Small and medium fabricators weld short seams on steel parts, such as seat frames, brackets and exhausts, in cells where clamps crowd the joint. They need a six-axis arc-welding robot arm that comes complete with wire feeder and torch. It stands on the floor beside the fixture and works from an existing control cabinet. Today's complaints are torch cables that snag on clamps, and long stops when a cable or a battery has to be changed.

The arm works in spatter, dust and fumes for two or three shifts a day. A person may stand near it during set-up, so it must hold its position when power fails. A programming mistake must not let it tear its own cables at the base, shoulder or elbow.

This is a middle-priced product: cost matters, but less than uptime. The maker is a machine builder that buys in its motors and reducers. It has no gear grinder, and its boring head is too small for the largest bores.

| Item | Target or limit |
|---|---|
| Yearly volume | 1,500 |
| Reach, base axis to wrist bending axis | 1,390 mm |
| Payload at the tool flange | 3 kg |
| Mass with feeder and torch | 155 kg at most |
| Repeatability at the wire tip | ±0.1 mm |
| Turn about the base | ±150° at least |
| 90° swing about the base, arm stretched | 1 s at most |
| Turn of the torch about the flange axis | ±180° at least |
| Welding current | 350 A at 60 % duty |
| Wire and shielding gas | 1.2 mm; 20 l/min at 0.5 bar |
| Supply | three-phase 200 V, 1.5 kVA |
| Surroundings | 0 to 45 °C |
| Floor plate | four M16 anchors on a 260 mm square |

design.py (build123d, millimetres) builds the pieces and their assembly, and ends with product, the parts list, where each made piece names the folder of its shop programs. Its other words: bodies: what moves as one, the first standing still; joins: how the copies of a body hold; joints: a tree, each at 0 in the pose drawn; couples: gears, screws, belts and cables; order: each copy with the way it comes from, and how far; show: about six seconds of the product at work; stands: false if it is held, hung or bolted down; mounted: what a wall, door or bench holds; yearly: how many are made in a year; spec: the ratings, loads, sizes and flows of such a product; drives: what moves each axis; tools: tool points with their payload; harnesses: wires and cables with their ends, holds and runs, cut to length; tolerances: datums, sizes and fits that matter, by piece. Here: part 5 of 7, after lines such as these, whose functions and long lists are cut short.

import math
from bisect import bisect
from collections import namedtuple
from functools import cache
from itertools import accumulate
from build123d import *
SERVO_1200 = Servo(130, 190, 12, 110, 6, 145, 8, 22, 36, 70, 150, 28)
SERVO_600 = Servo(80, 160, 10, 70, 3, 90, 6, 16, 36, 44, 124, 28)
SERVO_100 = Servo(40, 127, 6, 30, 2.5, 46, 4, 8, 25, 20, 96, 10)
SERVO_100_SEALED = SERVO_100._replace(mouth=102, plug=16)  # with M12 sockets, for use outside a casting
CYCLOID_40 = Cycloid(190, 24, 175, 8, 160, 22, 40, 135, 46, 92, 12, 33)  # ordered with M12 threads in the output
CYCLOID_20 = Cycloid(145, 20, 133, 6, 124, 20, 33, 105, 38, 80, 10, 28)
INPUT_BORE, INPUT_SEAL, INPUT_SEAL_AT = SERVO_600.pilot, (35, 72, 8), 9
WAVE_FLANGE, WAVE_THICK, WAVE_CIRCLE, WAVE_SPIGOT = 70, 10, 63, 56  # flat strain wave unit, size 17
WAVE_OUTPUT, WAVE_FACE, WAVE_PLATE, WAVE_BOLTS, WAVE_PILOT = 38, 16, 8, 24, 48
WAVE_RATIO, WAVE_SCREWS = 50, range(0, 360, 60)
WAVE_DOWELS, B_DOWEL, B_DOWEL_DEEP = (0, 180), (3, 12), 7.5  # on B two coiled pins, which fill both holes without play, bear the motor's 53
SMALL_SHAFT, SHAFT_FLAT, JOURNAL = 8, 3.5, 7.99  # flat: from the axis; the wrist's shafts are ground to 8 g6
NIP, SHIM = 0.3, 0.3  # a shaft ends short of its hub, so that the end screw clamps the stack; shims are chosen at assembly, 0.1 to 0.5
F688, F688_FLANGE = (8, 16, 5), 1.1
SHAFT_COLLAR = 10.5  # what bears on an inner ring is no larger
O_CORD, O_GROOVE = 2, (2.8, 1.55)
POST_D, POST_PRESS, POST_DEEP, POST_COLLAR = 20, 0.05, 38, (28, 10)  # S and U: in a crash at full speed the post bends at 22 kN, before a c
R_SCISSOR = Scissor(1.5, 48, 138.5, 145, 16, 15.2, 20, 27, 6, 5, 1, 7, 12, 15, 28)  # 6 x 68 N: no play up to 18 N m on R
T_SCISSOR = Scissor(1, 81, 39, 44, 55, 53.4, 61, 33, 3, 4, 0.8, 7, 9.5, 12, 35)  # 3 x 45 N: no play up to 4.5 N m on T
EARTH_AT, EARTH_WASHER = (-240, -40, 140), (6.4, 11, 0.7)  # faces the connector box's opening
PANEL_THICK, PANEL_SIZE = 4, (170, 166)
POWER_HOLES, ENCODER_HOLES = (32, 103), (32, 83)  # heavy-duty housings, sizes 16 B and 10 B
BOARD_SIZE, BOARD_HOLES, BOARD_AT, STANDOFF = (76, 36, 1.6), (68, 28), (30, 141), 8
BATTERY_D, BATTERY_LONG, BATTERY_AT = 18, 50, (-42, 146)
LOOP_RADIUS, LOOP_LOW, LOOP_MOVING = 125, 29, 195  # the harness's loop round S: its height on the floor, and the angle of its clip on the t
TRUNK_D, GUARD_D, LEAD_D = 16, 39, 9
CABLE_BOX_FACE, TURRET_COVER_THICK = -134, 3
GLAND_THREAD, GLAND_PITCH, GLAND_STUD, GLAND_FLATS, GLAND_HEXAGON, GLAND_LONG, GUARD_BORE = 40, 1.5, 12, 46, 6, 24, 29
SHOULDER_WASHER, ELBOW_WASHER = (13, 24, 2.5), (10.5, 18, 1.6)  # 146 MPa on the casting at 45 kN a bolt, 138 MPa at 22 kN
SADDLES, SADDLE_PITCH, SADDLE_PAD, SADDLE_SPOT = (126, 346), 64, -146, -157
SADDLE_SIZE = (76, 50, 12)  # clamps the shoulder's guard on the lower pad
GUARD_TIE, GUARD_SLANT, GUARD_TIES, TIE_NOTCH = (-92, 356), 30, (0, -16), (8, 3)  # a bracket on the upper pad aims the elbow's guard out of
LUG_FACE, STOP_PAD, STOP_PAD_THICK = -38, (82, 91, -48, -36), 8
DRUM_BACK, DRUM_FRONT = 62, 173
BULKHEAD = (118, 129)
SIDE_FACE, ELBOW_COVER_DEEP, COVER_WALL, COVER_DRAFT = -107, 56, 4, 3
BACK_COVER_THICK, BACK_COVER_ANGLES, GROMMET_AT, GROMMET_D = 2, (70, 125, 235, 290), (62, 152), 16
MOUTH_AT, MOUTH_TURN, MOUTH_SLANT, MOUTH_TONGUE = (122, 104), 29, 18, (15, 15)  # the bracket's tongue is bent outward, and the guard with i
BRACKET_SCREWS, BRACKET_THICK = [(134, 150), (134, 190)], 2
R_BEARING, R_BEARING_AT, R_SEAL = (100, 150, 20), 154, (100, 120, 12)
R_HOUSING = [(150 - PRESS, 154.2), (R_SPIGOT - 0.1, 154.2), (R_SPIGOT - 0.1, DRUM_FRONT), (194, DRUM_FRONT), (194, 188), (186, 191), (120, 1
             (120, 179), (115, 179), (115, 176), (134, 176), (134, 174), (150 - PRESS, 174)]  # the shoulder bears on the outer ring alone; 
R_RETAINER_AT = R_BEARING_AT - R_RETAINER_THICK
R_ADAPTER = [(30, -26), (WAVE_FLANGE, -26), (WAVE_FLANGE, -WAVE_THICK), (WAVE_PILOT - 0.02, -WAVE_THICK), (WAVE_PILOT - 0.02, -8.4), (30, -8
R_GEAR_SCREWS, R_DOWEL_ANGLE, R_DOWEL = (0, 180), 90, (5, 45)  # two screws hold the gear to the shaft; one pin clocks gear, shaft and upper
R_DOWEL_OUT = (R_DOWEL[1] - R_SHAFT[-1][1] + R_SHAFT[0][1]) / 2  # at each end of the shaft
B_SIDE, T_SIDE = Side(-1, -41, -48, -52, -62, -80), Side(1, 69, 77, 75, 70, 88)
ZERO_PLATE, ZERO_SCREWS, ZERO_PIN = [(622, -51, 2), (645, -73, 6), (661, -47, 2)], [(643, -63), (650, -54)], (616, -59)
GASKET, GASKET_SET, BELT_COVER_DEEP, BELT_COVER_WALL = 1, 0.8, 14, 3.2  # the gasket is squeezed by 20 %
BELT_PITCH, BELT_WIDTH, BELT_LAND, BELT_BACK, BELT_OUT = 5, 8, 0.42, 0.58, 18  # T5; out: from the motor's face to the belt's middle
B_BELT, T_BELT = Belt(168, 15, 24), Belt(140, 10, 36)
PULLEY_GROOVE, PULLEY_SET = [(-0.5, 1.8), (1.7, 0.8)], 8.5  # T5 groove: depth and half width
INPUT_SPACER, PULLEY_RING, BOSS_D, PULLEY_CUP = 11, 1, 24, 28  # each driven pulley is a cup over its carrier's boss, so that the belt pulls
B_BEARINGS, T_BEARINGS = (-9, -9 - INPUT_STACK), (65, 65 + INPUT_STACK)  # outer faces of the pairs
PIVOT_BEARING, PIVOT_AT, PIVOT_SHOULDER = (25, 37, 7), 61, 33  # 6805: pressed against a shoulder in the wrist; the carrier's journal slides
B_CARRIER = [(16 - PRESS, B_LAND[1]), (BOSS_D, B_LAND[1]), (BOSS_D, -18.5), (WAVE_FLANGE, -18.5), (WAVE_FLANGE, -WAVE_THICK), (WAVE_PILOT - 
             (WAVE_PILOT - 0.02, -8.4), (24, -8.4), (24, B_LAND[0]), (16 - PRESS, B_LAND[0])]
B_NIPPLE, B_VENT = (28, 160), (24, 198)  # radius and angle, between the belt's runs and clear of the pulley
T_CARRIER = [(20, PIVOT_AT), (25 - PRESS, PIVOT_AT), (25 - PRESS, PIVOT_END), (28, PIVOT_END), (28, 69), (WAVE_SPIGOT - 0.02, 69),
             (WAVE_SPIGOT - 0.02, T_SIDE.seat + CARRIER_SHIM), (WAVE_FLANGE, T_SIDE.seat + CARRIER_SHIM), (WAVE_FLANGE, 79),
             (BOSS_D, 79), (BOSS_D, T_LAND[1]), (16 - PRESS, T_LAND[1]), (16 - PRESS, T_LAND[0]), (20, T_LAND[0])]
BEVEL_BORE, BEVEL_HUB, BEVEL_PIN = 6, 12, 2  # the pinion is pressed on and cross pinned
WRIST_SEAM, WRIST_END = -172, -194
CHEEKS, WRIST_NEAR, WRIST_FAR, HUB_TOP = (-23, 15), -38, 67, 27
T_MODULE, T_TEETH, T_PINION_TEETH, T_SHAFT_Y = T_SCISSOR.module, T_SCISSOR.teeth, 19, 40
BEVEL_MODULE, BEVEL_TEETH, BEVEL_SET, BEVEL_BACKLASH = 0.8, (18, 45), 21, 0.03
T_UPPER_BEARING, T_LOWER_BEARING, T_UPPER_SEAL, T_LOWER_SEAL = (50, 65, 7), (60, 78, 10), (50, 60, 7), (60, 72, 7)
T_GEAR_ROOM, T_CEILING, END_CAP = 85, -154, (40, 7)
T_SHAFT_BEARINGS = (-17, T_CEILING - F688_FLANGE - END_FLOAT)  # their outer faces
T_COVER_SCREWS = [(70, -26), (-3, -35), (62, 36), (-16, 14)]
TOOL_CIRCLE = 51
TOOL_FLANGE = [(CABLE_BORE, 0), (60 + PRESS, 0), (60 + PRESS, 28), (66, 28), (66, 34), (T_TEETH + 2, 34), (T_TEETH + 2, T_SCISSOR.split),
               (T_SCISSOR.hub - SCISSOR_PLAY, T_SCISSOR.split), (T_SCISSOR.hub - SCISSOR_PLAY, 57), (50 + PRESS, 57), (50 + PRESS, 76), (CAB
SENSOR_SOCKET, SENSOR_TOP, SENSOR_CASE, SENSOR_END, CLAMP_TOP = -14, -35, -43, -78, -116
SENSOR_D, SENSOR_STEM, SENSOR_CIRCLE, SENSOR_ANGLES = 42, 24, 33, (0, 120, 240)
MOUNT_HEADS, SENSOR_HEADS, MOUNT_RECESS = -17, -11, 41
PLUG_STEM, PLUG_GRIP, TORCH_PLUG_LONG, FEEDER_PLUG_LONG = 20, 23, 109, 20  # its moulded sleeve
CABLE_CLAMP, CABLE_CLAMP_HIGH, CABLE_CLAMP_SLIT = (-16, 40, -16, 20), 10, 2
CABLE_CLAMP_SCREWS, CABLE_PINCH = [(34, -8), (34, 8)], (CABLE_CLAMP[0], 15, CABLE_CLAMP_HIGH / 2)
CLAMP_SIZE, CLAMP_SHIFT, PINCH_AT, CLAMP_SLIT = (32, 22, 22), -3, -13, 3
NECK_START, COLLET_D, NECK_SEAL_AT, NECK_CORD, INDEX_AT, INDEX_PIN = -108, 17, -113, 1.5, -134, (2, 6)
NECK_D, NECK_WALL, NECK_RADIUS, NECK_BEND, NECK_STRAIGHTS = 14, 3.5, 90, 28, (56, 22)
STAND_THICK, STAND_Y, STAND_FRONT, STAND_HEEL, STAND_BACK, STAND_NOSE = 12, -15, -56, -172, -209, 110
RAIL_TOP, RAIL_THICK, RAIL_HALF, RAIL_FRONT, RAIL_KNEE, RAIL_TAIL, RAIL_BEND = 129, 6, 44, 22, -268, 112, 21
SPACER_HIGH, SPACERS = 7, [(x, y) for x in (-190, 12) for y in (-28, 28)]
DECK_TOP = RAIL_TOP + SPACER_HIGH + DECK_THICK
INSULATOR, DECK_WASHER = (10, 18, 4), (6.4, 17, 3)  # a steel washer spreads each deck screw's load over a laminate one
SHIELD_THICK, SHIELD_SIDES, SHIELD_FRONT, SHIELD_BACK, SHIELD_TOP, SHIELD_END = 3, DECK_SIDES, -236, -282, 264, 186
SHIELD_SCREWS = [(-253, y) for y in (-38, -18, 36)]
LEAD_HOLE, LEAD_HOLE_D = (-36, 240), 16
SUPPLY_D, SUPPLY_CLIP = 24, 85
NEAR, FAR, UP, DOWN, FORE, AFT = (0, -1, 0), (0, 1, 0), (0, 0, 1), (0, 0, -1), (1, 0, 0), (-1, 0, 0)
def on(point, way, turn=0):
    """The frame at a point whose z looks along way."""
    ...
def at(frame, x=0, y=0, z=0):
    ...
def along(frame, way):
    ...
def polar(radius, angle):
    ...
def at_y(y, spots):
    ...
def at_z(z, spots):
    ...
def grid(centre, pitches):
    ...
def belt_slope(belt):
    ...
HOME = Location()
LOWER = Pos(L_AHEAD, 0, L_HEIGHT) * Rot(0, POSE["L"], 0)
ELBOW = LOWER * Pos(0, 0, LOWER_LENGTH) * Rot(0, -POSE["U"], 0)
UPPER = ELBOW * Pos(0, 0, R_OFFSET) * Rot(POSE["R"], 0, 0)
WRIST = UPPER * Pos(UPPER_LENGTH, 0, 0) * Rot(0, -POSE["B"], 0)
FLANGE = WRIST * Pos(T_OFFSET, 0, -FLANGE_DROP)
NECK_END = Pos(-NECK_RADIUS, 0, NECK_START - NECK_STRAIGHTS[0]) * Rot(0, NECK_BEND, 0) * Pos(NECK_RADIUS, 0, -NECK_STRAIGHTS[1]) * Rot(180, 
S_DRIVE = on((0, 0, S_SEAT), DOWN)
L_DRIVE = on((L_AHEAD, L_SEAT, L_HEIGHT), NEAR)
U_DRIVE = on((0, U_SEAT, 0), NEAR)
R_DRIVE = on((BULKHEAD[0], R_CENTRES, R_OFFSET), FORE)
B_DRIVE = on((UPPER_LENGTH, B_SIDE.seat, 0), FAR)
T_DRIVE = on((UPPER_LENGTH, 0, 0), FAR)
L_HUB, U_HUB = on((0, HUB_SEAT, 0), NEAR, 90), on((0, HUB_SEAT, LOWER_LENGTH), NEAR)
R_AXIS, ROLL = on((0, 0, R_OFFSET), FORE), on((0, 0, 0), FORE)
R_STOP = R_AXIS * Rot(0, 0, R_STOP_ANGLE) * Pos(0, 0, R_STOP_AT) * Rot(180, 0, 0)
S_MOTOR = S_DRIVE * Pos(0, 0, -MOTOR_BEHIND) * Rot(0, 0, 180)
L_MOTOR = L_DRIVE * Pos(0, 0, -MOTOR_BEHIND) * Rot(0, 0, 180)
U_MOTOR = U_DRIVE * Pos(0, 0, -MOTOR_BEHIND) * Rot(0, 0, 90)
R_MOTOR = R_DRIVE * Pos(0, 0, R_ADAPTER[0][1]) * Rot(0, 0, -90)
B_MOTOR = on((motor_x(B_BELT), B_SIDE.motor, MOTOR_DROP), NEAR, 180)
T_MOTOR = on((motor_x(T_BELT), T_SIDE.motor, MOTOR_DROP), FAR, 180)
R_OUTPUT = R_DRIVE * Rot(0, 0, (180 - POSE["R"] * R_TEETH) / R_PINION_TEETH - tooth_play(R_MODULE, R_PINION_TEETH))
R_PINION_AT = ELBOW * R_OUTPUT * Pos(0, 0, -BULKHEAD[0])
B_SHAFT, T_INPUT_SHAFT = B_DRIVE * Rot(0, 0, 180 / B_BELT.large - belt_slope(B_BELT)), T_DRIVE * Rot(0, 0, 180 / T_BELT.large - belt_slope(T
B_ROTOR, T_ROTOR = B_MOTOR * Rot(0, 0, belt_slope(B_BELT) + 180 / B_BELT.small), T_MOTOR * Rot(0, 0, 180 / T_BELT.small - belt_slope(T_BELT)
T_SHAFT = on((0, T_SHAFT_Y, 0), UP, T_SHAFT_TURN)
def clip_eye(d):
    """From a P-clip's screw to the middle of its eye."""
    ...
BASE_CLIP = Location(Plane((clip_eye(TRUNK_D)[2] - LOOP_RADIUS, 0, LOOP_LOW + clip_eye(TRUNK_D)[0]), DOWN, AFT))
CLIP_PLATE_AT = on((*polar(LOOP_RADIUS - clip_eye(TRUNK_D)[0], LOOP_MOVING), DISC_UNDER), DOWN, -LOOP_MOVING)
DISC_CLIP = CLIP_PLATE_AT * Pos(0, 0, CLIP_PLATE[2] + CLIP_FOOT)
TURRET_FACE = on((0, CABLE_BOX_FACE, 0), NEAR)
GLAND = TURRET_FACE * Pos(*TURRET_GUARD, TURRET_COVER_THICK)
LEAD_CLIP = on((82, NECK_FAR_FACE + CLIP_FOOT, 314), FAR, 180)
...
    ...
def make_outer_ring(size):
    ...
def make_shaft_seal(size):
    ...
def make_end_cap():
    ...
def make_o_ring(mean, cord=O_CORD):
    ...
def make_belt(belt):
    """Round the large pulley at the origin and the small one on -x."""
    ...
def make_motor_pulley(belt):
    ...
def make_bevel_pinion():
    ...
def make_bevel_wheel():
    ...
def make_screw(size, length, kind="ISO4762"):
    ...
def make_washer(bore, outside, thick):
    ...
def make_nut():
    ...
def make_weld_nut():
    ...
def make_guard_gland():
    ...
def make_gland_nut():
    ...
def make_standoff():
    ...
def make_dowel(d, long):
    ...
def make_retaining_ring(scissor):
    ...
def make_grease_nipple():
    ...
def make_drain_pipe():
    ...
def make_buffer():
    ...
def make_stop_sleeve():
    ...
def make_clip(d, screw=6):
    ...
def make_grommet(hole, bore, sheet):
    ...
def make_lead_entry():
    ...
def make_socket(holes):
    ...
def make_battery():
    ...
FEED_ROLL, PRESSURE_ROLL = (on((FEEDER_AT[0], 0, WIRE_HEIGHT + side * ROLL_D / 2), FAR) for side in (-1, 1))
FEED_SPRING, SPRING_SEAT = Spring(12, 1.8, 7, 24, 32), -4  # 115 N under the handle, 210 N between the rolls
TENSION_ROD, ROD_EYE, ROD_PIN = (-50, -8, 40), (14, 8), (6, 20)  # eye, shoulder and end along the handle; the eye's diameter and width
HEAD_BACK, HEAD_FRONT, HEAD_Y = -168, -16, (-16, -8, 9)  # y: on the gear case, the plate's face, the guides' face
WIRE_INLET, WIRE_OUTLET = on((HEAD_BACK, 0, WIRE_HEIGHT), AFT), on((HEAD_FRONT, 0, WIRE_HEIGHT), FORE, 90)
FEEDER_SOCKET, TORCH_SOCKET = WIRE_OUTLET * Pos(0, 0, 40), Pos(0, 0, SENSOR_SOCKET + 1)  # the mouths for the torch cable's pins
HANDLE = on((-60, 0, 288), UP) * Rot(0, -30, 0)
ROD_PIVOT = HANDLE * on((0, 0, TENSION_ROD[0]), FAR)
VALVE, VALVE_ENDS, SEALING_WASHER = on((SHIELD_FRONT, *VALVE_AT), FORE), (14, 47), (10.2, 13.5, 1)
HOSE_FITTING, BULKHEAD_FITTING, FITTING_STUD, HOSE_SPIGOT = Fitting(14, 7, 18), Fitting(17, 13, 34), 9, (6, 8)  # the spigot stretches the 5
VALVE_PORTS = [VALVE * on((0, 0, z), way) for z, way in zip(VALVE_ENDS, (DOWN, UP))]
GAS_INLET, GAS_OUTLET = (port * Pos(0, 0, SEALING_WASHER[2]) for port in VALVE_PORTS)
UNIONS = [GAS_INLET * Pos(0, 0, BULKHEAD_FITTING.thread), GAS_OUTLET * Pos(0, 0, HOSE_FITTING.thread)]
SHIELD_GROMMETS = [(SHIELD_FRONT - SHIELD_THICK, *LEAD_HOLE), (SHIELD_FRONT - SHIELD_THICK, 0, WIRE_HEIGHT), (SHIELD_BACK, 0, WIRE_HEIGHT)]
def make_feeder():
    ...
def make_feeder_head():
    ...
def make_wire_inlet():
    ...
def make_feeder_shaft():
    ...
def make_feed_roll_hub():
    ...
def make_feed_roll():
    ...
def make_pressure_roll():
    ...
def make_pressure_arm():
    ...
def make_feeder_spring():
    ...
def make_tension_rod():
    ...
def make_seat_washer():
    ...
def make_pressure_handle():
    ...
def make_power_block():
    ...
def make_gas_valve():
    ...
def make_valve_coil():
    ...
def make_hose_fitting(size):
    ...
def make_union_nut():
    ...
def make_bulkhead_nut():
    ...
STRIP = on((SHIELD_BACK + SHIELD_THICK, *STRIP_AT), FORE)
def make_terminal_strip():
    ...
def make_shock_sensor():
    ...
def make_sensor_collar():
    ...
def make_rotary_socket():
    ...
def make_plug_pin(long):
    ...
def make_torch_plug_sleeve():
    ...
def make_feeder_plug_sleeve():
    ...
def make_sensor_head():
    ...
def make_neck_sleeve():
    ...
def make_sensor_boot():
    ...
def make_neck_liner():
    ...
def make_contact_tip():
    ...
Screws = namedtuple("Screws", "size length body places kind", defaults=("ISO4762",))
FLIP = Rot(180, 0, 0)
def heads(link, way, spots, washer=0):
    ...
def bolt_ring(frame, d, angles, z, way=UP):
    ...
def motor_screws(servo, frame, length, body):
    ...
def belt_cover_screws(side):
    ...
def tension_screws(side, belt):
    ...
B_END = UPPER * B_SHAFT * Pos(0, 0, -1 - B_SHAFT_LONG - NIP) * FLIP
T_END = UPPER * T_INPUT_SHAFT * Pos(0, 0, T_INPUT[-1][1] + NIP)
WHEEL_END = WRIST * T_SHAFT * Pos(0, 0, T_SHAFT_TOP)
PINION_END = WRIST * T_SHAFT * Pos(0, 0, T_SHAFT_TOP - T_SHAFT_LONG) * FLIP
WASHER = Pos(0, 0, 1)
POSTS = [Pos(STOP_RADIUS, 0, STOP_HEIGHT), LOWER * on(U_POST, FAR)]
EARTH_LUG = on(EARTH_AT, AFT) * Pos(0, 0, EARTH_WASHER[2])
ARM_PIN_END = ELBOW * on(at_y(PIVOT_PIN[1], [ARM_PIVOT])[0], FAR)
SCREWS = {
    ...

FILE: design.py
    "Twist carrier screw": Screws(3, 10, "upper arm", bolt_ring(UPPER * T_DRIVE, WAVE_CIRCLE, WAVE_SCREWS, T_CARRIER[8][1])),
    "Motor B screw": motor_screws(SERVO_100, UPPER * B_MOTOR, 10, "upper arm"),
    "Motor T screw": motor_screws(SERVO_100, UPPER * T_MOTOR, 10, "upper arm"),
    "Tension screw B": tension_screws(B_SIDE, B_BELT),
    "Tension screw T": tension_screws(T_SIDE, T_BELT),
    "Belt cover B screw": belt_cover_screws(B_SIDE),
    "Belt cover T screw": belt_cover_screws(T_SIDE),
    "Zero plate screw": Screws(4, 10, "upper arm", heads(UPPER, NEAR, at_y(B_SIDE.seat - BRACKET_THICK, ZERO_SCREWS))),
    "Pulley B set screw with thread lock": Screws(3, 4, "B rotor", heads(UPPER * B_ROTOR, FORE, [(SHAFT_FLAT + 4, 0, PULLEY_SET)]), "ISO4026"),
    "Pulley T set screw with thread lock": Screws(3, 4, "T rotor", heads(UPPER * T_ROTOR, FORE, [(SHAFT_FLAT + 4, 0, PULLEY_SET)]), "ISO4026"),

    "Wave generator B screw with thread lock": Screws(4, 10, "B input", [UPPER * B_DRIVE * Pos(0, 0, 2)]),
    "Bend pulley screw with thread lock": Screws(4, 8, "B input", [B_END * WASHER], "ISO7380"),
    "Twist pulley screw with thread lock": Screws(4, 8, "T input", [T_END * WASHER]),
    "Bevel wheel screw with thread lock": Screws(4, 8, "T shaft", [WHEEL_END * WASHER]),
    "Twist pinion screw with thread lock": Screws(4, 8, "T shaft", [PINION_END * WASHER]),
    "Wrist screw with thread lock": Screws(4, 20, "wrist", bolt_ring(WRIST * on((0, B_SIDE.seat, 0), FAR), WAVE_BOLTS, 6, WAVE_PLATE, DOWN)),
    "Ring cover screw": Screws(4, 25, "wrist", heads(WRIST, DOWN, at_z(RING_COVER_HEADS, T_COVER_SCREWS))),
    "Torch mount screw": Screws(4, 25, "flange", bolt_ring(FLANGE, TOOL_CIRCLE, 6, MOUNT_HEADS, DOWN)),
    "Shock sensor screw": Screws(4, 40, "flange", bolt_ring(FLANGE, SENSOR_CIRCLE, SENSOR_ANGLES, SENSOR_HEADS)),
    "Cable clamp screw": Screws(4, 16, "wrist", heads(WRIST * CABLE_CLAMP_AT, UP, at_z(CABLE_CLAMP_HIGH, CABLE_CLAMP_SCREWS))),
    "Cable pinch screw": Screws(4, 30, "wrist", heads(WRIST * CABLE_CLAMP_AT, AFT, [CABLE_PINCH])),
    "Pinch screw": Screws(5, 20, "flange", heads(FLANGE, NEAR, [(PINCH_AT, -CLAMP_SIZE[1] / 2, CLAMP_TOP - CLAMP_SIZE[2] / 2)])),
}
PAINTED = ("Reducer L screw", "Reducer U screw", "Shoulder bolt", "Elbow bolt", "Saddle screw", "Drain screw with sealant", "Blanking screw", "Elbow cover screw", "Turret cover screw",
           "Column blanking screw", "Cover blanking screw", "Tail blanking screw", "Bearing housing screw", "Belt cover B screw", "Belt cover T screw", "Zero plate screw")  # heads touched up in the arm's colour


def screws(name):
    row = SCREWS[name]
    return [place * make_screw(row.size, row.length, row.kind) for place in row.places]


# Flanged bearings in pairs on the shafts of B input, T input and T; z runs from the flange into the seat
SMALL_BEARINGS = [UPPER * B_DRIVE * Pos(0, 0, B_BEARINGS[0]) * FLIP, UPPER * B_DRIVE * Pos(0, 0, B_BEARINGS[1]),
                  UPPER * T_DRIVE * Pos(0, 0, T_BEARINGS[0]), UPPER * T_DRIVE * Pos(0, 0, T_BEARINGS[1]) * FLIP,
                  WRIST * T_SHAFT * Pos(0, 0, T_SHAFT_BEARINGS[0]) * FLIP, WRIST * T_SHAFT * Pos(0, 0, T_SHAFT_BEARINGS[1])]
MAIN_DRIVES = [(S_DRIVE, CYCLOID_40), (L_DRIVE, CYCLOID_40), (ELBOW * U_DRIVE, CYCLOID_20)]


def spigot_ring(drive, size):
    return drive * Pos(0, 0, -6) * make_o_ring(size.spigot - 2 * O_GROOVE[1] + O_CORD)


def face_ring(drive, size):
    return drive * Pos(0, 0, size.face - O_GROOVE[1] + O_CORD / 2) * make_o_ring(face_groove(size))


if __name__ == "__main__":
    buffer, nipple, weld_nut, gasket, motor_plate = make_buffer(), make_grease_nipple(), make_weld_nut(), make_gasket(), make_motor_plate()
    standoff, spacer, union_nut, nut = make_standoff(), make_insulating_spacer(), make_union_nut(), make_nut()
    post, sleeve, bearing_spacer, grommet = make_stop_post(), make_stop_sleeve(), make_bearing_spacer(), make_grommet(LEAD_HOLE_D, 11, SHIELD_THICK)
    roll_spring, twist_spring, insulator = make_roll_scissor_spring(), make_twist_scissor_spring(), make_insulating_washer()
    assembly = Compound(children=[
        HOME * make_base(),  # Base-1
        PANEL * Pos(0, 0, -PANEL_THICK) * make_connector_plate(),  # Connector plate-1
        PANEL * Pos(*SOCKETS[0], -PANEL_THICK) * FLIP * make_socket(POWER_HOLES),  # Power socket-1
        PANEL * Pos(*SOCKETS[1], -PANEL_THICK) * FLIP * make_socket(ENCODER_HOLES),  # Encoder socket-1
        *[PANEL * Pos(*spot) * standoff for spot in grid(BOARD_AT, BOARD_HOLES)],  # Standoff
        PANEL * Pos(*BOARD_AT, STANDOFF) * make_battery_board(),  # Battery board-1
        BATTERY_CLIP * make_clip(BATTERY_D, 4),  # Battery clip-1
        BATTERY_CLIP * on(clip_eye(BATTERY_D), NEAR) * make_battery(),  # Battery-1
        BASE_CLIP * make_clip(TRUNK_D),  # Harness clip-1
        DISC_CLIP * make_clip(TRUNK_D),  # Harness clip-2
        CLIP_PLATE_AT * make_clip_plate(),  # Clip plate-1
        S_DRAIN * make_drain_pipe(),  # Drain pipe with thread lock-1
        on(EARTH_AT, AFT) * make_washer(*EARTH_WASHER),  # Earth washer-1
        *[place * buffer for place in L_BUFFERS],  # Stop buffer
        *[place * post for place in POSTS],  # Stop post
        *[place * Pos(0, 0, POST_COLLAR[1]) * sleeve for place in POSTS],  # Stop sleeve
        S_DRIVE * make_cycloid_case(CYCLOID_40),  # Reducer S case-1
        S_DRIVE * make_cycloid_output(CYCLOID_40),  # Reducer S output-1
        S_MOTOR * make_input_gear(SERVO_600),  # Reducer S input gear-1
        S_MOTOR * make_servo(SERVO_600),  # Motor S-1
        S_MOTOR * make_servo_rotor(SERVO_600),  # Motor S rotor-1
        HOME * make_turret(),  # Turret-1
        TURRET_FACE * make_turret_cover(),  # Turret cover-1
        GLAND * make_guard_gland(),  # Guard gland-1
        GLAND * Pos(0, 0, -TURRET_COVER_THICK - GLAND_HEXAGON) * make_gland_nut(),  # Gland nut-1
        LEAD_CLIP * make_clip(LEAD_D),  # Lead clip-1
        L_DRIVE * make_cycloid_case(CYCLOID_40),  # Reducer L case-1
        LOWER * L_HUB * Pos(0, 0, -CYCLOID_40.face) * make_cycloid_output(CYCLOID_40),  # Reducer L output-1
        L_MOTOR * make_input_gear(SERVO_1200),  # Reducer L input gear-1
        L_MOTOR * make_servo(SERVO_1200),  # Motor L-1
        L_MOTOR * make_servo_rotor(SERVO_1200),  # Motor L rotor-1
        *[motor * Pos(0, 0, INPUT_SEAL_AT) * make_shaft_seal(INPUT_SEAL) for motor in (S_MOTOR, L_MOTOR, ELBOW * U_MOTOR)],  # Input seal
        *[spigot_ring(*drive) for drive in MAIN_DRIVES[:2]],  # Large case O-ring
        *[face_ring(*drive) for drive in MAIN_DRIVES[:2]],  # Large output O-ring
        spigot_ring(*MAIN_DRIVES[2]),  # Small case O-ring-1
        face_ring(*MAIN_DRIVES[2]),  # Small output O-ring-1
        S_GREASE * nipple,  # Grease nipple-1
        on(L_PORTS[0], FAR) * nipple,  # Grease nipple-2
        ELBOW * on(U_PORTS[0], FAR) * nipple,  # Grease nipple-3
        WRIST * on(T_PORT, UP) * nipple,  # Grease nipple-4
        ELBOW * on(R_PORT, FORE) * nipple,  # Grease nipple-5
        UPPER * B_DRIVE * on((*polar(*B_NIPPLE), B_CARRIER[3][1]), DOWN) * nipple,  # Grease nipple-6
        WRIST * BEVEL_PORT * nipple,  # Grease nipple-7
        LOWER * make_lower_arm(),  # Lower arm-1
        *[place * make_washer(*SHOULDER_WASHER) for place in heads(LOWER, NEAR, L_BOLTS)],  # Shoulder washer
        *[place * make_washer(*ELBOW_WASHER) for place in heads(LOWER, NEAR, U_BOLTS)],  # Elbow washer
        LOWER * Pos(0, SADDLE_PAD, SADDLES[0] - SADDLE_SIZE[2] / 2) * make_guard_saddle(),  # Guard saddle-1
        LOWER * make_guard_bracket(),  # Guard bracket-1
        *[place * weld_nut for place in heads(LOWER, FAR, WELD_NUTS)],  # Weld nut
        ELBOW * make_elbow_housing(),  # Elbow housing-1
        ELBOW * U_DRIVE * make_cycloid_case(CYCLOID_20),  # Reducer U case-1
        LOWER * U_HUB * Pos(0, 0, -CYCLOID_20.face) * make_cycloid_output(CYCLOID_20),  # Reducer U output-1
        ELBOW * U_MOTOR * make_input_gear(SERVO_600),  # Reducer U input gear-1
        ELBOW * U_MOTOR * make_servo(SERVO_600),  # Motor U-1
        ELBOW * U_MOTOR * make_servo_rotor(SERVO_600),  # Motor U rotor-1
        ELBOW * on((0, SIDE_FACE, 0), NEAR) * make_elbow_cover(),  # Elbow cover-1
        ELBOW * GUARD_MOUTH * make_harness_bracket(),  # Harness bracket-1
        ELBOW * on((0, LUG_FACE, 0), NEAR) * make_stop_pad(),  # Stop pad-1
        ELBOW * R_AXIS * Pos(0, 0, DRUM_BACK - BACK_COVER_THICK) * make_back_cover(),  # Back cover-1
        ELBOW * R_AXIS * Pos(0, 0, DRUM_BACK - BACK_COVER_THICK) * make_lower_back_cover(),  # Lower back cover-1
        ELBOW * R_AXIS * Pos(0, 0, DRUM_BACK - BACK_COVER_THICK) * make_lead_entry(),  # Lead grommet-1
        ELBOW * on((DRUM_BACK - BACK_COVER_THICK, *GROMMET_AT), FORE) * make_grommet(GROMMET_D, 11, BACK_COVER_THICK),  # Back grommet-1
        ELBOW * R_AXIS * make_roll_bearing_housing(),  # Roll bearing housing-1
        ELBOW * R_AXIS * Pos(0, 0, R_RETAINER_AT) * make_roll_bearing_retainer(),  # Roll bearing retainer-1
        ELBOW * R_AXIS * Pos(0, 0, R_BEARING_AT) * make_outer_ring(R_BEARING),  # Roll bearing outer ring-1
        UPPER * ROLL * Pos(0, 0, R_BEARING_AT) * make_inner_ring(R_BEARING),  # Roll bearing inner ring-1
        ELBOW * R_AXIS * Pos(0, 0, BULKHEAD[1] - R_SEAL[2]) * make_shaft_seal(R_SEAL),  # Roll seal-1
        ELBOW * R_AXIS * Pos(0, 0, R_HOUSING[6][1]) * FLIP * make_shaft_seal(R_SEAL),  # Roll seal-2
        UPPER * ROLL * make_roll_shaft(),  # Roll shaft-1
        UPPER * ROLL * make_roll_gear(),  # Roll gear-1
        UPPER * ROLL * Pos(R_DOWELS[0]) * Pos(0, 0, -R_DOWEL_OUT) * make_dowel(*R_DOWEL),  # Roll dowel-1
        ELBOW * R_STOP * make_roll_stop(),  # Roll stop-1
        UPPER * ROLL * make_cable_liner(),  # Cable liner-1
        R_PINION_AT * make_roll_pinion(),  # Roll pinion-1
        R_PINION_AT * scissor_turn(R_SCISSOR) * make_roll_scissor_wheel(),  # Roll scissor wheel-1
        *[R_PINION_AT * place * roll_spring for place in scissor_springs(R_SCISSOR)],  # Roll scissor spring
        *[R_PINION_AT * place * Pos(0, 0, -5.5) * make_dowel(R_SCISSOR.d, 10) for place in scissor_pins(R_SCISSOR)],  # Roll scissor pin
        R_PINION_AT * Pos(0, 0, ring_groove(R_SCISSOR)[0]) * make_retaining_ring(R_SCISSOR),  # Roll circlip-1
        ELBOW * R_OUTPUT * Pos(WAVE_BOLTS / 2, 0, WAVE_FACE - 2) * make_dowel(3, 6),  # Roll pinion dowel-1
        ELBOW * R_DRIVE * make_wave_housing(),  # Reducer R housing-1
        ELBOW * R_OUTPUT * make_flexspline(),  # Reducer R flexspline-1
        ELBOW * R_MOTOR * Pos(0, 0, -R_ADAPTER[0][1]) * make_wave_generator(),  # Reducer R wave generator-1
        ELBOW * R_DRIVE * make_roll_motor_adapter(),  # Roll motor adapter-1
        ELBOW * R_MOTOR * make_servo(SERVO_100_SEALED),  # Motor R-1
        ELBOW * R_MOTOR * make_servo_rotor(SERVO_100),  # Motor R rotor-1
        UPPER * make_upper_arm(),  # Upper arm-1
        UPPER * on((0, B_SIDE.face, 0), NEAR) * gasket,  # Gasket-1
        UPPER * on((0, T_SIDE.face + GASKET, 0), NEAR) * gasket,  # Gasket-2
        UPPER * on((0, B_SIDE.face - GASKET_SET, 0), NEAR) * make_belt_cover_b(),  # Belt cover B-1
        UPPER * on((0, T_SIDE.face + GASKET_SET, 0), FAR) * make_belt_cover_t(),  # Belt cover T-1
        UPPER * on((0, B_SIDE.seat, 0), NEAR) * make_zero_plate(),  # Zero plate-1
        UPPER * B_MOTOR * Rot(0, 0, 180) * motor_plate,  # Motor plate-1
        UPPER * T_MOTOR * motor_plate,  # Motor plate-2
        UPPER * B_MOTOR * make_servo(SERVO_100),  # Motor B-1
        UPPER * B_ROTOR * make_servo_rotor(SERVO_100),  # Motor B rotor-1
        UPPER * B_ROTOR * make_motor_pulley(B_BELT),  # Motor B pulley-1
        UPPER * B_DRIVE * Pos(0, 0, B_SIDE.motor - BELT_OUT - B_SIDE.seat) * Rot(0, 0, -belt_slope(B_BELT)) * make_belt(B_BELT),  # Belt B-1
        B_END * FLIP * make_bend_pulley(),  # Bend pulley-1
        B_END * FLIP * Pos(0, 0, NIP) * make_bend_input_shaft(),  # Bend input shaft-1
        UPPER * B_DRIVE * make_bend_carrier(),  # Bend carrier-1
        UPPER * B_DRIVE * make_wave_housing(),  # Reducer B housing-1
        WRIST * on((0, B_SIDE.seat, 0), FAR) * make_flexspline(),  # Reducer B flexspline-1
        UPPER * B_SHAFT * make_wave_generator(),  # Reducer B wave generator-1
        UPPER * T_MOTOR * make_servo(SERVO_100),  # Motor T-1
        UPPER * T_ROTOR * make_servo_rotor(SERVO_100),  # Motor T rotor-1
        UPPER * T_ROTOR * make_motor_pulley(T_BELT),  # Motor T pulley-1
        UPPER * T_DRIVE * Pos(0, 0, T_SIDE.motor + BELT_OUT) * Rot(0, 0, -belt_slope(T_BELT)) * make_belt(T_BELT),  # Belt T-1
        T_END * FLIP * make_twist_pulley(),  # Twist pulley-1
        UPPER * T_INPUT_SHAFT * make_twist_input_shaft(),  # Twist input shaft-1
        UPPER * T_DRIVE * make_twist_carrier(),  # Twist carrier-1
        UPPER * T_DRIVE * Pos(0, 0, T_SIDE.seat) * make_carrier_shim(),  # Carrier shim-1
        UPPER * T_INPUT_SHAFT * Pos(0, 0, T_SHAFT_Y) * make_bevel_pinion(),  # Bevel pinion-1
        UPPER * T_INPUT_SHAFT * on((-BEVEL_HUB / 2, 0, T_SHAFT_Y + BEVEL_SET), FORE) * make_dowel(BEVEL_PIN, BEVEL_HUB),  # Bevel pin-1
        *[SMALL_BEARINGS[k] * Pos(0, 0, F688[2]) * bearing_spacer for k in (0, 2)],  # Bearing spacer
        *[SMALL_BEARINGS[k] * FLIP * make_washer(8.1, SHAFT_COLLAR, PULLEY_RING) for k in (1, 3)],  # Pulley ring
        *[place * make_outer_ring(F688) for place in SMALL_BEARINGS],  # Shaft bearing outer ring
        *[place * make_inner_ring(F688) for place in SMALL_BEARINGS],  # Shaft bearing inner ring
        *[place * make_washer(4.3, 12, 1) for place in (B_END, T_END, WHEEL_END, PINION_END, ARM_PIN_END)],  # Shaft washer
        UPPER * T_DRIVE * Pos(0, 0, PIVOT_AT) * make_outer_ring(PIVOT_BEARING),  # Pivot bearing outer ring-1
        UPPER * T_DRIVE * Pos(0, 0, PIVOT_AT) * make_inner_ring(PIVOT_BEARING),  # Pivot bearing inner ring-1
        WRIST * make_wrist_body(),  # Wrist body-1
        *[place * make_dowel(*B_DOWEL) for place in bolt_ring(WRIST * B_OUTPUT, WAVE_BOLTS, WAVE_DOWELS, -B_DOWEL_DEEP)],  # Wrist dowel
        WRIST * make_ring_cover(),  # Ring cover-1
        WRIST * T_SHAFT * Pos(0, 0, HUB_TOP) * make_end_cap(),  # End cap-1
        WRIST * T_SHAFT * FLIP * make_bevel_wheel(),  # Bevel wheel-1
        PINION_END * FLIP * make_twist_shaft(),  # Twist shaft-1
        PINION_END * FLIP * make_twist_pinion(),  # Twist pinion-1
        WRIST * T_SHAFT * Pos(0, 0, T_SHAFT_BEARINGS[0]) * make_washer(8.1, SHAFT_COLLAR, SHIM),  # Shaft shim-1
        WRIST * T_AXIS * Pos(0, 0, T_CEILING + 18) * make_washer(60, 64.8, SHIM),  # Flange shim-1
        FLANGE * make_tool_flange(),  # Tool flange-1
        FLANGE * scissor_turn(T_SCISSOR) * make_twist_scissor_wheel(),  # Twist scissor wheel-1
        *[FLANGE * place * twist_spring for place in scissor_springs(T_SCISSOR)],  # Twist scissor spring
        *[FLANGE * place * Pos(0, 0, -4.5) * make_dowel(T_SCISSOR.d, 8) for place in scissor_pins(T_SCISSOR)],  # Twist scissor pin
        FLANGE * Pos(0, 0, ring_groove(T_SCISSOR)[0]) * make_retaining_ring(T_SCISSOR),  # Twist circlip-1
        FLANGE * Pos(0, 0, TOOL_FLANGE[8][1]) * make_outer_ring(T_UPPER_BEARING),  # Upper flange bearing outer ring-1
        FLANGE * Pos(0, 0, TOOL_FLANGE[8][1]) * make_inner_ring(T_UPPER_BEARING),  # Upper flange bearing inner ring-1
        FLANGE * Pos(0, 0, TOOL_FLANGE[2][1]) * FLIP * make_outer_ring(T_LOWER_BEARING),  # Lower flange bearing outer ring-1
        FLANGE * Pos(0, 0, TOOL_FLANGE[2][1]) * FLIP * make_inner_ring(T_LOWER_BEARING),  # Lower flange bearing inner ring-1
        WRIST * T_AXIS * Pos(0, 0, T_CEILING + 27) * FLIP * make_shaft_seal(T_UPPER_SEAL),  # Upper flange seal-1
        WRIST * T_AXIS * Pos(0, 0, WRIST_END + 3) * make_shaft_seal(T_LOWER_SEAL),  # Lower flange seal-1
        FLANGE * Pos(TOOL_CIRCLE / 2, 0, -4.5) * make_dowel(4, 10),  # Dowel-1
        FLANGE * make_torch_mount(),  # Torch mount-1
        FLANGE * make_shock_sensor(),  # Shock sensor-1
        FLANGE * Pos(0, 0, SENSOR_CASE) * make_sensor_collar(),  # Shock sensor collar-1
        FLANGE * TORCH_SOCKET * make_rotary_socket(),  # Shock sensor socket-1
        FLANGE * TORCH_SOCKET * make_plug_pin(TORCH_PLUG_LONG),  # Torch plug-1
        FLANGE * TORCH_SOCKET * make_torch_plug_sleeve(),  # Torch plug sleeve-1
        WRIST * CABLE_CLAMP_AT * make_cable_clamp(),  # Cable clamp-1
        FLANGE * make_sensor_head(),  # Shock sensor head-1
        FLANGE * make_sensor_boot(),  # Shock sensor boot-1
        FLANGE * Pos(0, 0, CLAMP_TOP) * make_neck_clamp(),  # Neck clamp-1
        FLANGE * make_torch_neck(),  # Torch neck-1
        FLANGE * on((NECK_WALL - 0.5 - NECK_D / 2, 0, INDEX_AT), AFT) * make_dowel(*INDEX_PIN),  # Index pin-1
        FLANGE * Pos(0, 0, NECK_SEAL_AT) * make_o_ring(NECK_D + NECK_CORD, NECK_CORD),  # Neck O-ring-1
        FLANGE * make_neck_sleeve(),  # Neck sleeve-1
        FLANGE * make_neck_liner(),  # Neck liner-1
        FLANGE * NECK_END * make_tip_holder(),  # Tip holder-1
        FLANGE * NECK_END * make_contact_tip(),  # Contact tip-1
        FLANGE * NECK_END * make_nozzle_sleeve(),  # Nozzle sleeve-1
        FLANGE * NECK_END * make_nozzle(),  # Nozzle-1
        ELBOW * on((0, STAND_Y + STAND_THICK / 2, 0), NEAR) * make_feeder_stand(),  # Feeder stand-1
        ELBOW * make_feeder_rail(),  # Feeder rail-1
        ELBOW * TAIL_CLIP * make_clip(SUPPLY_D),  # Supply clip-1
        *[ELBOW * Pos(*spot, RAIL_TOP) * spacer for spot in SPACERS],  # Insulating spacer
        *[ELBOW * Pos(*spot, DECK_TOP) * insulator for spot in SPACERS],  # Insulating washer
        *[ELBOW * Pos(*spot, DECK_TOP + INSULATOR[2]) * make_washer(*DECK_WASHER) for spot in SPACERS],  # Deck washer
        ELBOW * make_feeder_deck(),  # Feeder deck-1
        ELBOW * make_feeder(),  # Feeder-1
        ELBOW * make_feeder_head(),  # Feeder head-1

        ELBOW * WIRE_INLET * make_wire_inlet(),  # Wire inlet-1
        ELBOW * FEED_ROLL * make_feeder_shaft(),  # Feeder shaft-1
        ELBOW * FEED_ROLL * make_feed_roll_hub(),  # Feed roll hub-1
        ELBOW * FEED_ROLL * make_feed_roll(),  # Feed roll-1
        ELBOW * make_pressure_arm(),  # Feeder pressure arm-1
        ELBOW * PRESSURE_ROLL * make_pressure_roll(),  # Pressure roll-1
        ELBOW * HANDLE * make_tension_rod(),  # Tension rod-1
        ELBOW * ROD_PIVOT * Pos(0, 0, HEAD_Y[2] - ROD_PIN[1]) * make_dowel(*ROD_PIN),  # Tension rod pin-1
        ELBOW * HANDLE * Pos(0, 0, SPRING_SEAT) * make_seat_washer(),  # Spring seat washer-1
        ELBOW * HANDLE * Pos(0, 0, SPRING_SEAT) * make_feeder_spring(),  # Feeder spring-1
        ELBOW * HANDLE * make_pressure_handle(),  # Feeder handle-1
        ELBOW * make_power_block(),  # Feeder power block-1
        ELBOW * FEEDER_SOCKET * make_plug_pin(FEEDER_PLUG_LONG),  # Feeder plug-1
        ELBOW * FEEDER_SOCKET * make_feeder_plug_sleeve(),  # Feeder plug sleeve-1
        ELBOW * make_terminal_shield(),  # Terminal shield-1
        *[ELBOW * Pos(*spot, DECK_TOP + SHIELD_THICK) * nut for spot in SHIELD_SCREWS],  # Shield nut
        *[ELBOW * on(spot, FORE) * grommet for spot in SHIELD_GROMMETS],  # Shield grommet
        ELBOW * STRIP * make_terminal_strip(),  # Terminal strip-1
        ELBOW * VALVE * make_gas_valve(),  # Gas valve-1
        ELBOW * VALVE * make_valve_coil(),  # Gas valve coil-1
        *[ELBOW * port * make_washer(*SEALING_WASHER) for port in VALVE_PORTS],  # Sealing washer
        ELBOW * GAS_INLET * make_hose_fitting(BULKHEAD_FITTING),  # Bulkhead fitting-1
        ELBOW * VALVE * Pos(0, 0, -SHIELD_THICK) * FLIP * make_bulkhead_nut(),  # Bulkhead nut-1
        ELBOW * GAS_OUTLET * make_hose_fitting(HOSE_FITTING),  # Hose fitting-1
        *[ELBOW * place * union_nut for place in UNIONS],  # Union nut
        *screws("Pedestal bolt"),  # Pedestal bolt
        *screws("Base clip screw"),  # Base clip screw
        *screws("Connector plate screw"),  # Connector plate screw
        *screws("Socket screw"),  # Socket screw
        *screws("Board screw"),  # Board screw
        *screws("Battery clip screw"),  # Battery clip screw
        *screws("Reducer S screw"),  # Reducer S screw
        *screws("Reducer L screw"),  # Reducer L screw
        *screws("Motor S screw with sealant"),  # Motor S screw with sealant
        *screws("Motor L screw with sealant"),  # Motor L screw with sealant
        *screws("Input gear S screw with sealant"),  # Input gear S screw with sealant
        *screws("Input gear L screw with sealant"),  # Input gear L screw with sealant
        *screws("Input gear U screw with sealant"),  # Input gear U screw with sealant
        *screws("Vent S screw with sealant"),  # Vent S screw with sealant
        *screws("Vent L screw with sealant"),  # Vent L screw with sealant
        *screws("Vent U screw with sealant"),  # Vent U screw with sealant
        *screws("Vent R screw with sealant"),  # Vent R screw with sealant
        *screws("Vent T screw with sealant"),  # Vent T screw with sealant
        *screws("Bevel vent screw with sealant"),  # Bevel vent screw with sealant
        *screws("Drain S screw with sealant"),  # Drain S screw with sealant
        *screws("Earth screw"),  # Earth screw
        *screws("Drain screw with sealant"),  # Drain screw with sealant
        *screws("Liner screw with thread lock"),  # Liner screw with thread lock
        *screws("Lead clip screw"),  # Lead clip screw
        *screws("Turret clip screw"),  # Turret clip screw
        *screws("Clip plate screw"),  # Clip plate screw
        *screws("Turret cover screw"),  # Turret cover screw
        *screws("Shoulder bolt"),  # Shoulder bolt
        *screws("Elbow bolt"),  # Elbow bolt
        *screws("Saddle screw"),  # Saddle screw
        *screws("Reducer U screw"),  # Reducer U screw
        *screws("Motor U screw with sealant"),  # Motor U screw with sealant
        *screws("Motor R screw"),  # Motor R screw
        *screws("Reducer R screw with sealant"),  # Reducer R screw with sealant
        *screws("Wave generator R screw with thread lock"),  # Wave generator R screw with thread lock
        *screws("Roll pinion screw with thread lock"),  # Roll pinion screw with thread lock
        *screws("Bearing housing screw"),  # Bearing housing screw
        *screws("Retainer screw"),  # Retainer screw
        *screws("Roll stop screw"),  # Roll stop screw
        *screws("Roll dog screw with thread lock"),  # Roll dog screw with thread lock
        *screws("Blanking screw"),  # Blanking screw
        *screws("Tail blanking screw"),  # Tail blanking screw
        *screws("Column blanking screw"),  # Column blanking screw
        *screws("Cover blanking screw"),  # Cover blanking screw
        *screws("Harness bracket screw"),  # Harness bracket screw
        *screws("Elbow cover screw"),  # Elbow cover screw
        *screws("Back cover screw"),  # Back cover screw
        *screws("Supply clip screw"),  # Supply clip screw
        *screws("Stand screw with thread lock"),  # Stand screw with thread lock
        *screws("Rail screw with thread lock"),  # Rail screw with thread lock
        *screws("Deck screw with thread lock"),  # Deck screw with thread lock
        *screws("Feeder screw"),  # Feeder screw
        *screws("Pressure arm screw"),  # Pressure arm screw
        *screws("Power block screw"),  # Power block screw
        *screws("Feeder plug screw"),  # Feeder plug screw
        *screws("Shield screw"),  # Shield screw
        *screws("Terminal strip screw"),  # Terminal strip screw
        *screws("Roll bolt"),  # Roll bolt
        *screws("Roll gear screw"),  # Roll gear screw
        *screws("Reducer B screw"),  # Reducer B screw
        *screws("Twist carrier screw"),  # Twist carrier screw
        *screws("Motor B screw"),  # Motor B screw
        *screws("Motor T screw"),  # Motor T screw
        *screws("Tension screw B"),  # Tension screw B
        *screws("Tension screw T"),  # Tension screw T
        *screws("Belt cover B screw"),  # Belt cover B screw
        *screws("Belt cover T screw"),  # Belt cover T screw
        *screws("Zero plate screw"),  # Zero plate screw
        *screws("Pulley B set screw with thread lock"),  # Pulley B set screw with thread lock
        *screws("Pulley T set screw with thread lock"),  # Pulley T set screw with thread lock
        *screws("Vent B screw with sealant"),  # Vent B screw with sealant
        *screws("Wave generator B screw with thread lock"),  # Wave generator B screw with thread lock
        *screws("Bend pulley screw with thread lock"),  # Bend pulley screw with thread lock
        *screws("Twist pulley screw with thread lock"),  # Twist pulley screw with thread lock
        *screws("Bevel wheel screw with thread lock"),  # Bevel wheel screw with thread lock
        *screws("Twist pinion screw with thread lock"),  # Twist pinion screw with thread lock
        *screws("Wrist screw with thread lock"),  # Wrist screw with thread lock
        *screws("Ring cover screw"),  # Ring cover screw
        *screws("Torch mount screw"),  # Torch mount screw
        *screws("Shock sensor screw"),  # Shock sensor screw
        *screws("Cable clamp screw"),  # Cable clamp screw
        *screws("Cable pinch screw"),  # Cable pinch screw
        *screws("Pinch screw"),  # Pinch screw
    ])


# ---- Wiring. The drivers, the brake outputs and the stop circuit are in the controller's cabinet.
# 200 V three-phase, six servo amplifiers -> Power socket -> motors: L 9 A, S and U 4.5 A, R, B and T 1 A; each with its earth wire.
# Peaks are three times that: the socket's contacts bear 16 A, and each phase of L has two contacts and two wires.
# 24 V brake outputs, cut with the drives by the stop circuit -> Power socket -> brakes: 0.5 A each.
# 5 V 0.1 A and a serial pair from each amplifier -> Encoder socket -> encoders, each screen on a contact of its own; 3.6 V 25 uA: Battery -> Battery board -> encoders.
# Welding power source -> Supply: 350 A at 36 V to the power block; 24 V to the terminal strip for the feeder (3.5 A) and the gas valve (0.2 A).
# The shock sensor's 24 V loop: controller's stop input -> Supply -> signal contacts of the power block -> Torch cable -> slip rings of the sensor's socket -> Sensor lead -> switch.
# The Base harness feeds S and L. U, R, B and T go on in the Arm harness, from two plug pairs under the turret's cover; B and T in the Wrist harness, from two under the elbow's.
# The base's earth wire comes from the Power socket's leading earth contact, which also bonds its housing.
# Wire, rolls, power block and torch are at welding potential. The feeder's head insulates them from its case, and the spacers the deck from the arm; the torch has an insulating mount.
def socket_end(copy, by, frame, spot, out, row, **more):
    return {"on": f"{copy}-1", "by": by, "at": at(frame, *spot), "out": along(frame, out), "row": along(frame, row), **more}


def motor_ends(axis, frame, servo):
    plugs = {SERVO_100: ("Micro-Fit 2x3", "JST PHD 2x4"), SERVO_100_SEALED: ("M12 power 6", "M12 8")}.get(servo, ("M23 6", "M12 8"))
    return {f"{axis} {name}": socket_end(f"Motor {axis}", plug, frame, spot, UP, FAR) for name, plug, spot in zip(("power", "encoder"), plugs, socket_spots(servo))}


def hold(frame, spot, way, **by):
    return {**by, "at": at(frame, *spot), "along": along(frame, Vector(way).normalized())}


def clipped(copy, frame, d, **more):
    return hold(frame, clip_eye(d), FAR, by=copy, **more)


def through(frame, *spots):
    return [at(frame, *spot) for spot in spots]


def covered(cover, *via):
    return {"via": list(via), "cover": cover}


def power_wires(axis, source, target):
    """Phases, earth and brake; source and target are an end and the pin before their first."""
    gauge, amps = MOTORS[axis][2:]
    gauge, brake = (22, 22) if target[0] == "R power" else (gauge, 24)  # the contacts of motor R's M12 plug crimp nothing thinner
    cores = [("U", gauge, "red", amps), ("V", gauge, "white", amps), ("W", gauge, "blue", amps), ("PE", gauge - 2 * (axis == "L"), "green-yellow", 0), ("BK+", brake, "brown", 0.5), ("BK-", brake, "black", 0.5)]
    return [["PE" if net == "PE" else f"{axis}_{net}", *(f"{end}.{pin + n}" for end, pin in (source, target)), f"AWG{size} PTFE 600 V {colour}", load]
            for n, (net, size, colour, load) in enumerate(cores, 1)]


def battery_wires(axis, source, target):
    return [[net, *(f"{end}.{pin + n}" for end, pin in (source, target)), f"AWG26 PTFE {colour}", 0.001] for n, (net, colour) in enumerate(((f"BAT_{axis}", "orange"), ("GND", "grey")), 1)]


def encoder_cable(axis, source, target):
    cores = (("5V", "red", 0.1), ("0V", "black", 0.1), ("PS+", "blue", 0.1), ("PS-", "white", 0.1), ("FG", "screen", 0))
    return {"kind": "2x2x0.14 screened twisted-pair robot cable", "d": 3.6, "from": source[0], "to": target[0],
            "cores": [[f"{axis}_{net}", str(source[1] + n), str(target[1] + n), colour, amps] for n, (net, colour, amps) in enumerate(cores, 1)]}


def landing(joint, axis, kind, skip=0):
    """Where an axis's wires end on their way to a pair of plugs: there, or before it at their motor."""
    axes = PLUG_PAIRS[joint].axes
    if axis in axes:
        return f"{joint} {kind}", axes.index(axis) * {"power": 6, "encoder": 7}[kind] + skip
    return f"{axis} {kind}", skip


def plug_pairs(joint, side, other, **more):
    pairs = PLUG_PAIRS[joint]
    return {f"{joint} {kind}": {"by": plug, "body": pairs.body, "at": at(pairs.link, *spot), "out": along(pairs.link, side * Vector(pairs.way)), "row": along(pairs.link, pairs.row),
                                "mates": f"{other}.{joint} {kind}", **more} for kind, (plug, spot) in (("power", pairs.power), ("encoder", pairs.encoder))}


MOTORS = {"S": (S_MOTOR, SERVO_600, 18, 4.5), "L": (L_MOTOR, SERVO_1200, 18, 9 / 2), "U": (ELBOW * U_MOTOR, SERVO_600, 18, 4.5),
          "R": (ELBOW * R_MOTOR, SERVO_100_SEALED, 24, 1), "B": (UPPER * B_MOTOR, SERVO_100, 24, 1), "T": (UPPER * T_MOTOR, SERVO_100, 24, 1)}  # gauge and amps of a wire
Pairs = namedtuple("Pairs", "axes body link way row power encoder")
PLUG_PAIRS = {"arm": Pairs("URBT", "turret", HOME, FORE, FAR, ("Mini-Fit 2x12", (15, -88, 204)), ("DF11 2x14", (5, -92, 228))),  # in the cable box
              "wrist": Pairs("BT", "elbow", ELBOW, FAR, UP, ("Micro-Fit 2x6", (102, -112, 223)), ("Micro-Fit 2x7", (85, -112, 223)))}  # in the side window
GUARD, GUARD_Y = f"conduit {GUARD_BORE}", SADDLE_PAD + GUARD_D / 2  # a wound spring guard, which bears twist, and in which the wires lie loose
# Both guards bow out from the arm, which spreads their bending over their whole length
SHOULDER_LOOP = [(-33, -265, 229), (56, -322, 260), (143, -308, 320), (172, -238, 394), (126, -162, 457)]
ELBOW_LOOP = [(52, -125, -150), (26, -153, -98), (15, -169, -38), (31, -166, 24), (71, -149, 71)]
S_LOOP = [(*polar(LOOP_RADIUS, angle), z) for angle, z in (*[(a, LOOP_LOW) for a in (145, 105, 70)], (48, 47), (39, 90), (48, 133), *[(a, 152) for a in (70, 100, 130, 160)])]
R_LOOP = [(*polar(radius, 90 - 60 * k), 68 + 3 * k) for k, radius in enumerate((62, 52, 48, 45, 42, 39, 37, 34, 32))]  # a clock spring round the liner, which R winds and unwinds
SERVICE_LOOP = [(-172, 50, 72), (-166, 35, 105), (-160, -20, 108), (-154, -58, 76), (-136, -46, 36)]  # lets the connector plate come 200 off and lie on the floor, battery up
BASE_HARNESS = {  # a finished loom with both sockets' inserts: its other plugs go in by the connector box and up into the turret's cable box
    "name": "Base", "after": "Stop buffer-2",
    "ends": {**{name: socket_end("Connector plate", plug, PANEL, (*spot, 14 - PANEL_THICK), UP, FAR, drawn=copy, fitted_in_place=True, amps=amps)
                for (name, copy, plug, amps), spot in zip((("power", "Power socket-1", "heavy-duty 41", 16), ("encoders", "Encoder socket-1", "heavy-duty 42", 10)), SOCKETS)},
             "earth": socket_end("Earth screw", "ring M6", Pos(at(EARTH_LUG)), (0, 0, 0), DOWN, AFT, after="Earth screw-1"),
             "board": {"board": "Battery board-1", "ref": "J3"},
             **{name: end for axis in "SL" for name, end in motor_ends(axis, *MOTORS[axis][:2]).items()}, **plug_pairs("arm", -1, "Arm")},
    "holds": {"panel": hold(HOME, (-192, 14, 56), (1, 0.8, 0)),
              "base": clipped("Harness clip-1", BASE_CLIP, TRUNK_D, after="Base clip screw-1"), "disc": clipped("Harness clip-2", DISC_CLIP, TRUNK_D, after="Clip plate screw-1"),
              "box": hold(HOME, (-72, -92, 186), (0.6, -0.5, 0.62)), "well": hold(HOME, (-82, -52, 236), (-0.3, 1, -0.1)),
              "L": clipped("Lead clip-1", LEAD_CLIP, LEAD_D, after="Lead clip screw-1")},
    "runs": [covered("braid", "power", 105, "panel"), covered("braid", "encoders", 95, "panel"),
             covered("braid", "board", 125, (-238, 34, 112), (-218, 10, 70), "panel"), ["earth", 200, (-225, -58, 90), (-222, -50, 35), "panel"],
             covered("braid", "panel", 300, *SERVICE_LOOP, "base"), covered("braid", "base", 720, *S_LOOP, "disc"), covered("braid", "disc", 93, "box"),
             covered("braid", "box", 115, (-50, -104, 218), (-58, -84, 240), "well"),
             covered("sleeve", "well", 100, (-80, -20, 226), (-60, -4, 236), "S power"), covered("sleeve", "well", 105, (-78, -20, 238), "S encoder"),
             covered("sleeve", "well", 295, (-98, 0, 246), (-75, 60, 270), (-10, 82, 272), (45, 94, 280), "L"), covered("sleeve", "L", 180, "L power"), covered("sleeve", "L", 160, "L encoder"),
             covered("braid", "box", 86, "arm power"), covered("braid", "box", 88, "arm encoder")],
    "wires": [*[wire for k, axis in enumerate(MOTORS)
                for wire in power_wires(axis, ("power", 6 * k), landing("arm", axis, "power")) + battery_wires(axis, ("board", 2 * k), landing("arm", axis, "encoder", 5))],
              *power_wires("L", ("power", 36), landing("arm", "L", "power"))[:3], ["PE", "power.PE", "earth.1", "2.5 mm2 600 V green-yellow", 0]],
    "cables": [encoder_cable(axis, ("encoders", 5 * k), landing("arm", axis, "encoder")) for k, axis in enumerate(MOTORS)]}
ARM_HARNESS = {  # a finished loom in two guards, drawn down through the lower arm of the standing robot; its slack lets the turret's cover come 150 off
    "name": "Arm", "after": "Elbow bolt-1",
    "ends": {**plug_pairs("arm", 1, "Base"), **{name: end for axis in "UR" for name, end in motor_ends(axis, *MOTORS[axis][:2]).items()}, **plug_pairs("wrist", -1, "Wrist")},
    "holds": {"plugs": hold(HOME, (48, -124, 218), (-1, 0, 0.3)), "gland": hold(GLAND, (0, 0, (GLAND_HEXAGON + GLAND_LONG) / 2), UP, by="Guard gland-1", after="Turret cover screw-1"),
              "saddle": hold(LOWER, (0, GUARD_Y, SADDLES[0]), UP, by="Guard saddle-1", after="Saddle screw-1"),
              **{name: hold(LOWER * GUARD_SEAT, (0, 0, z), UP, tie="Guard bracket-1", after="Saddle screw-1") for name, z in zip(("upper tie", "lower tie"), GUARD_TIES)},
              "mouth": hold(ELBOW * GUARD_MOUTH * Pos(0, 0, BRACKET_THICK) * Rot(0, MOUTH_SLANT, 0), (-6, 0, GUARD_D / 2), FORE, tie="Harness bracket-1"),
              "side": hold(ELBOW, (130, -138, 158), (-0.35, 0, 1)), "drum": hold(ELBOW, (92, 0, 124), FAR)},
    "runs": [covered("braid", "arm power", 110, (80, -92, 204), (88, -112, 208), "plugs"), covered("braid", "arm encoder", 120, (60, -90, 222), (80, -106, 218), "plugs"),
             covered("braid", "plugs", 250, (10, -122, 246), (-16, -118, 292), (-52, -100, 286), (-66, -98, 245), "gland"),
             covered(GUARD, "gland", 680, *SHOULDER_LOOP, "saddle"),
             covered("braid", "saddle", 235, *through(LOWER, (0, -112, 210), (0, -76, 300)), "lower tie"),
             covered(GUARD, "lower tie", GUARD_TIES[0] - GUARD_TIES[1], "upper tie"),
             covered(GUARD, "upper tie", 386, *through(ELBOW, *ELBOW_LOOP), "mouth"),
             covered("braid", "mouth", 66, "side"),
             covered("braid", "side", 205, *through(ELBOW, (106, -120, 192), (98, -80, 186), (96, -48, 142)), "drum"),
             *[covered("sleeve", "drum", long, *through(ELBOW, (88, 44, 138), (60, *GROMMET_AT), (20, 62, 140), (x, 70, 84)), end)
               for long, x, end in ((240, 16, "U power"), (270, -16, "U encoder"))],
             *[covered("sleeve", "drum", long, *through(ELBOW, (94, 50, 138), (84, y - 12, 162), (61, y, 170)), end) for long, y, end in ((155, 86, "R power"), (180, 106, "R encoder"))],
             covered("braid", "side", 85, "wrist power"), covered("braid", "side", 95, "wrist encoder")],
    "wires": [wire for axis in "URBT" for wire in power_wires(axis, *(landing(joint, axis, "power") for joint in PLUG_PAIRS))
              + battery_wires(axis, *(landing(joint, axis, "encoder", 5) for joint in PLUG_PAIRS))],
    "cables": [encoder_cable(axis, *(landing(joint, axis, "encoder") for joint in PLUG_PAIRS)) for axis in "URBT"]}
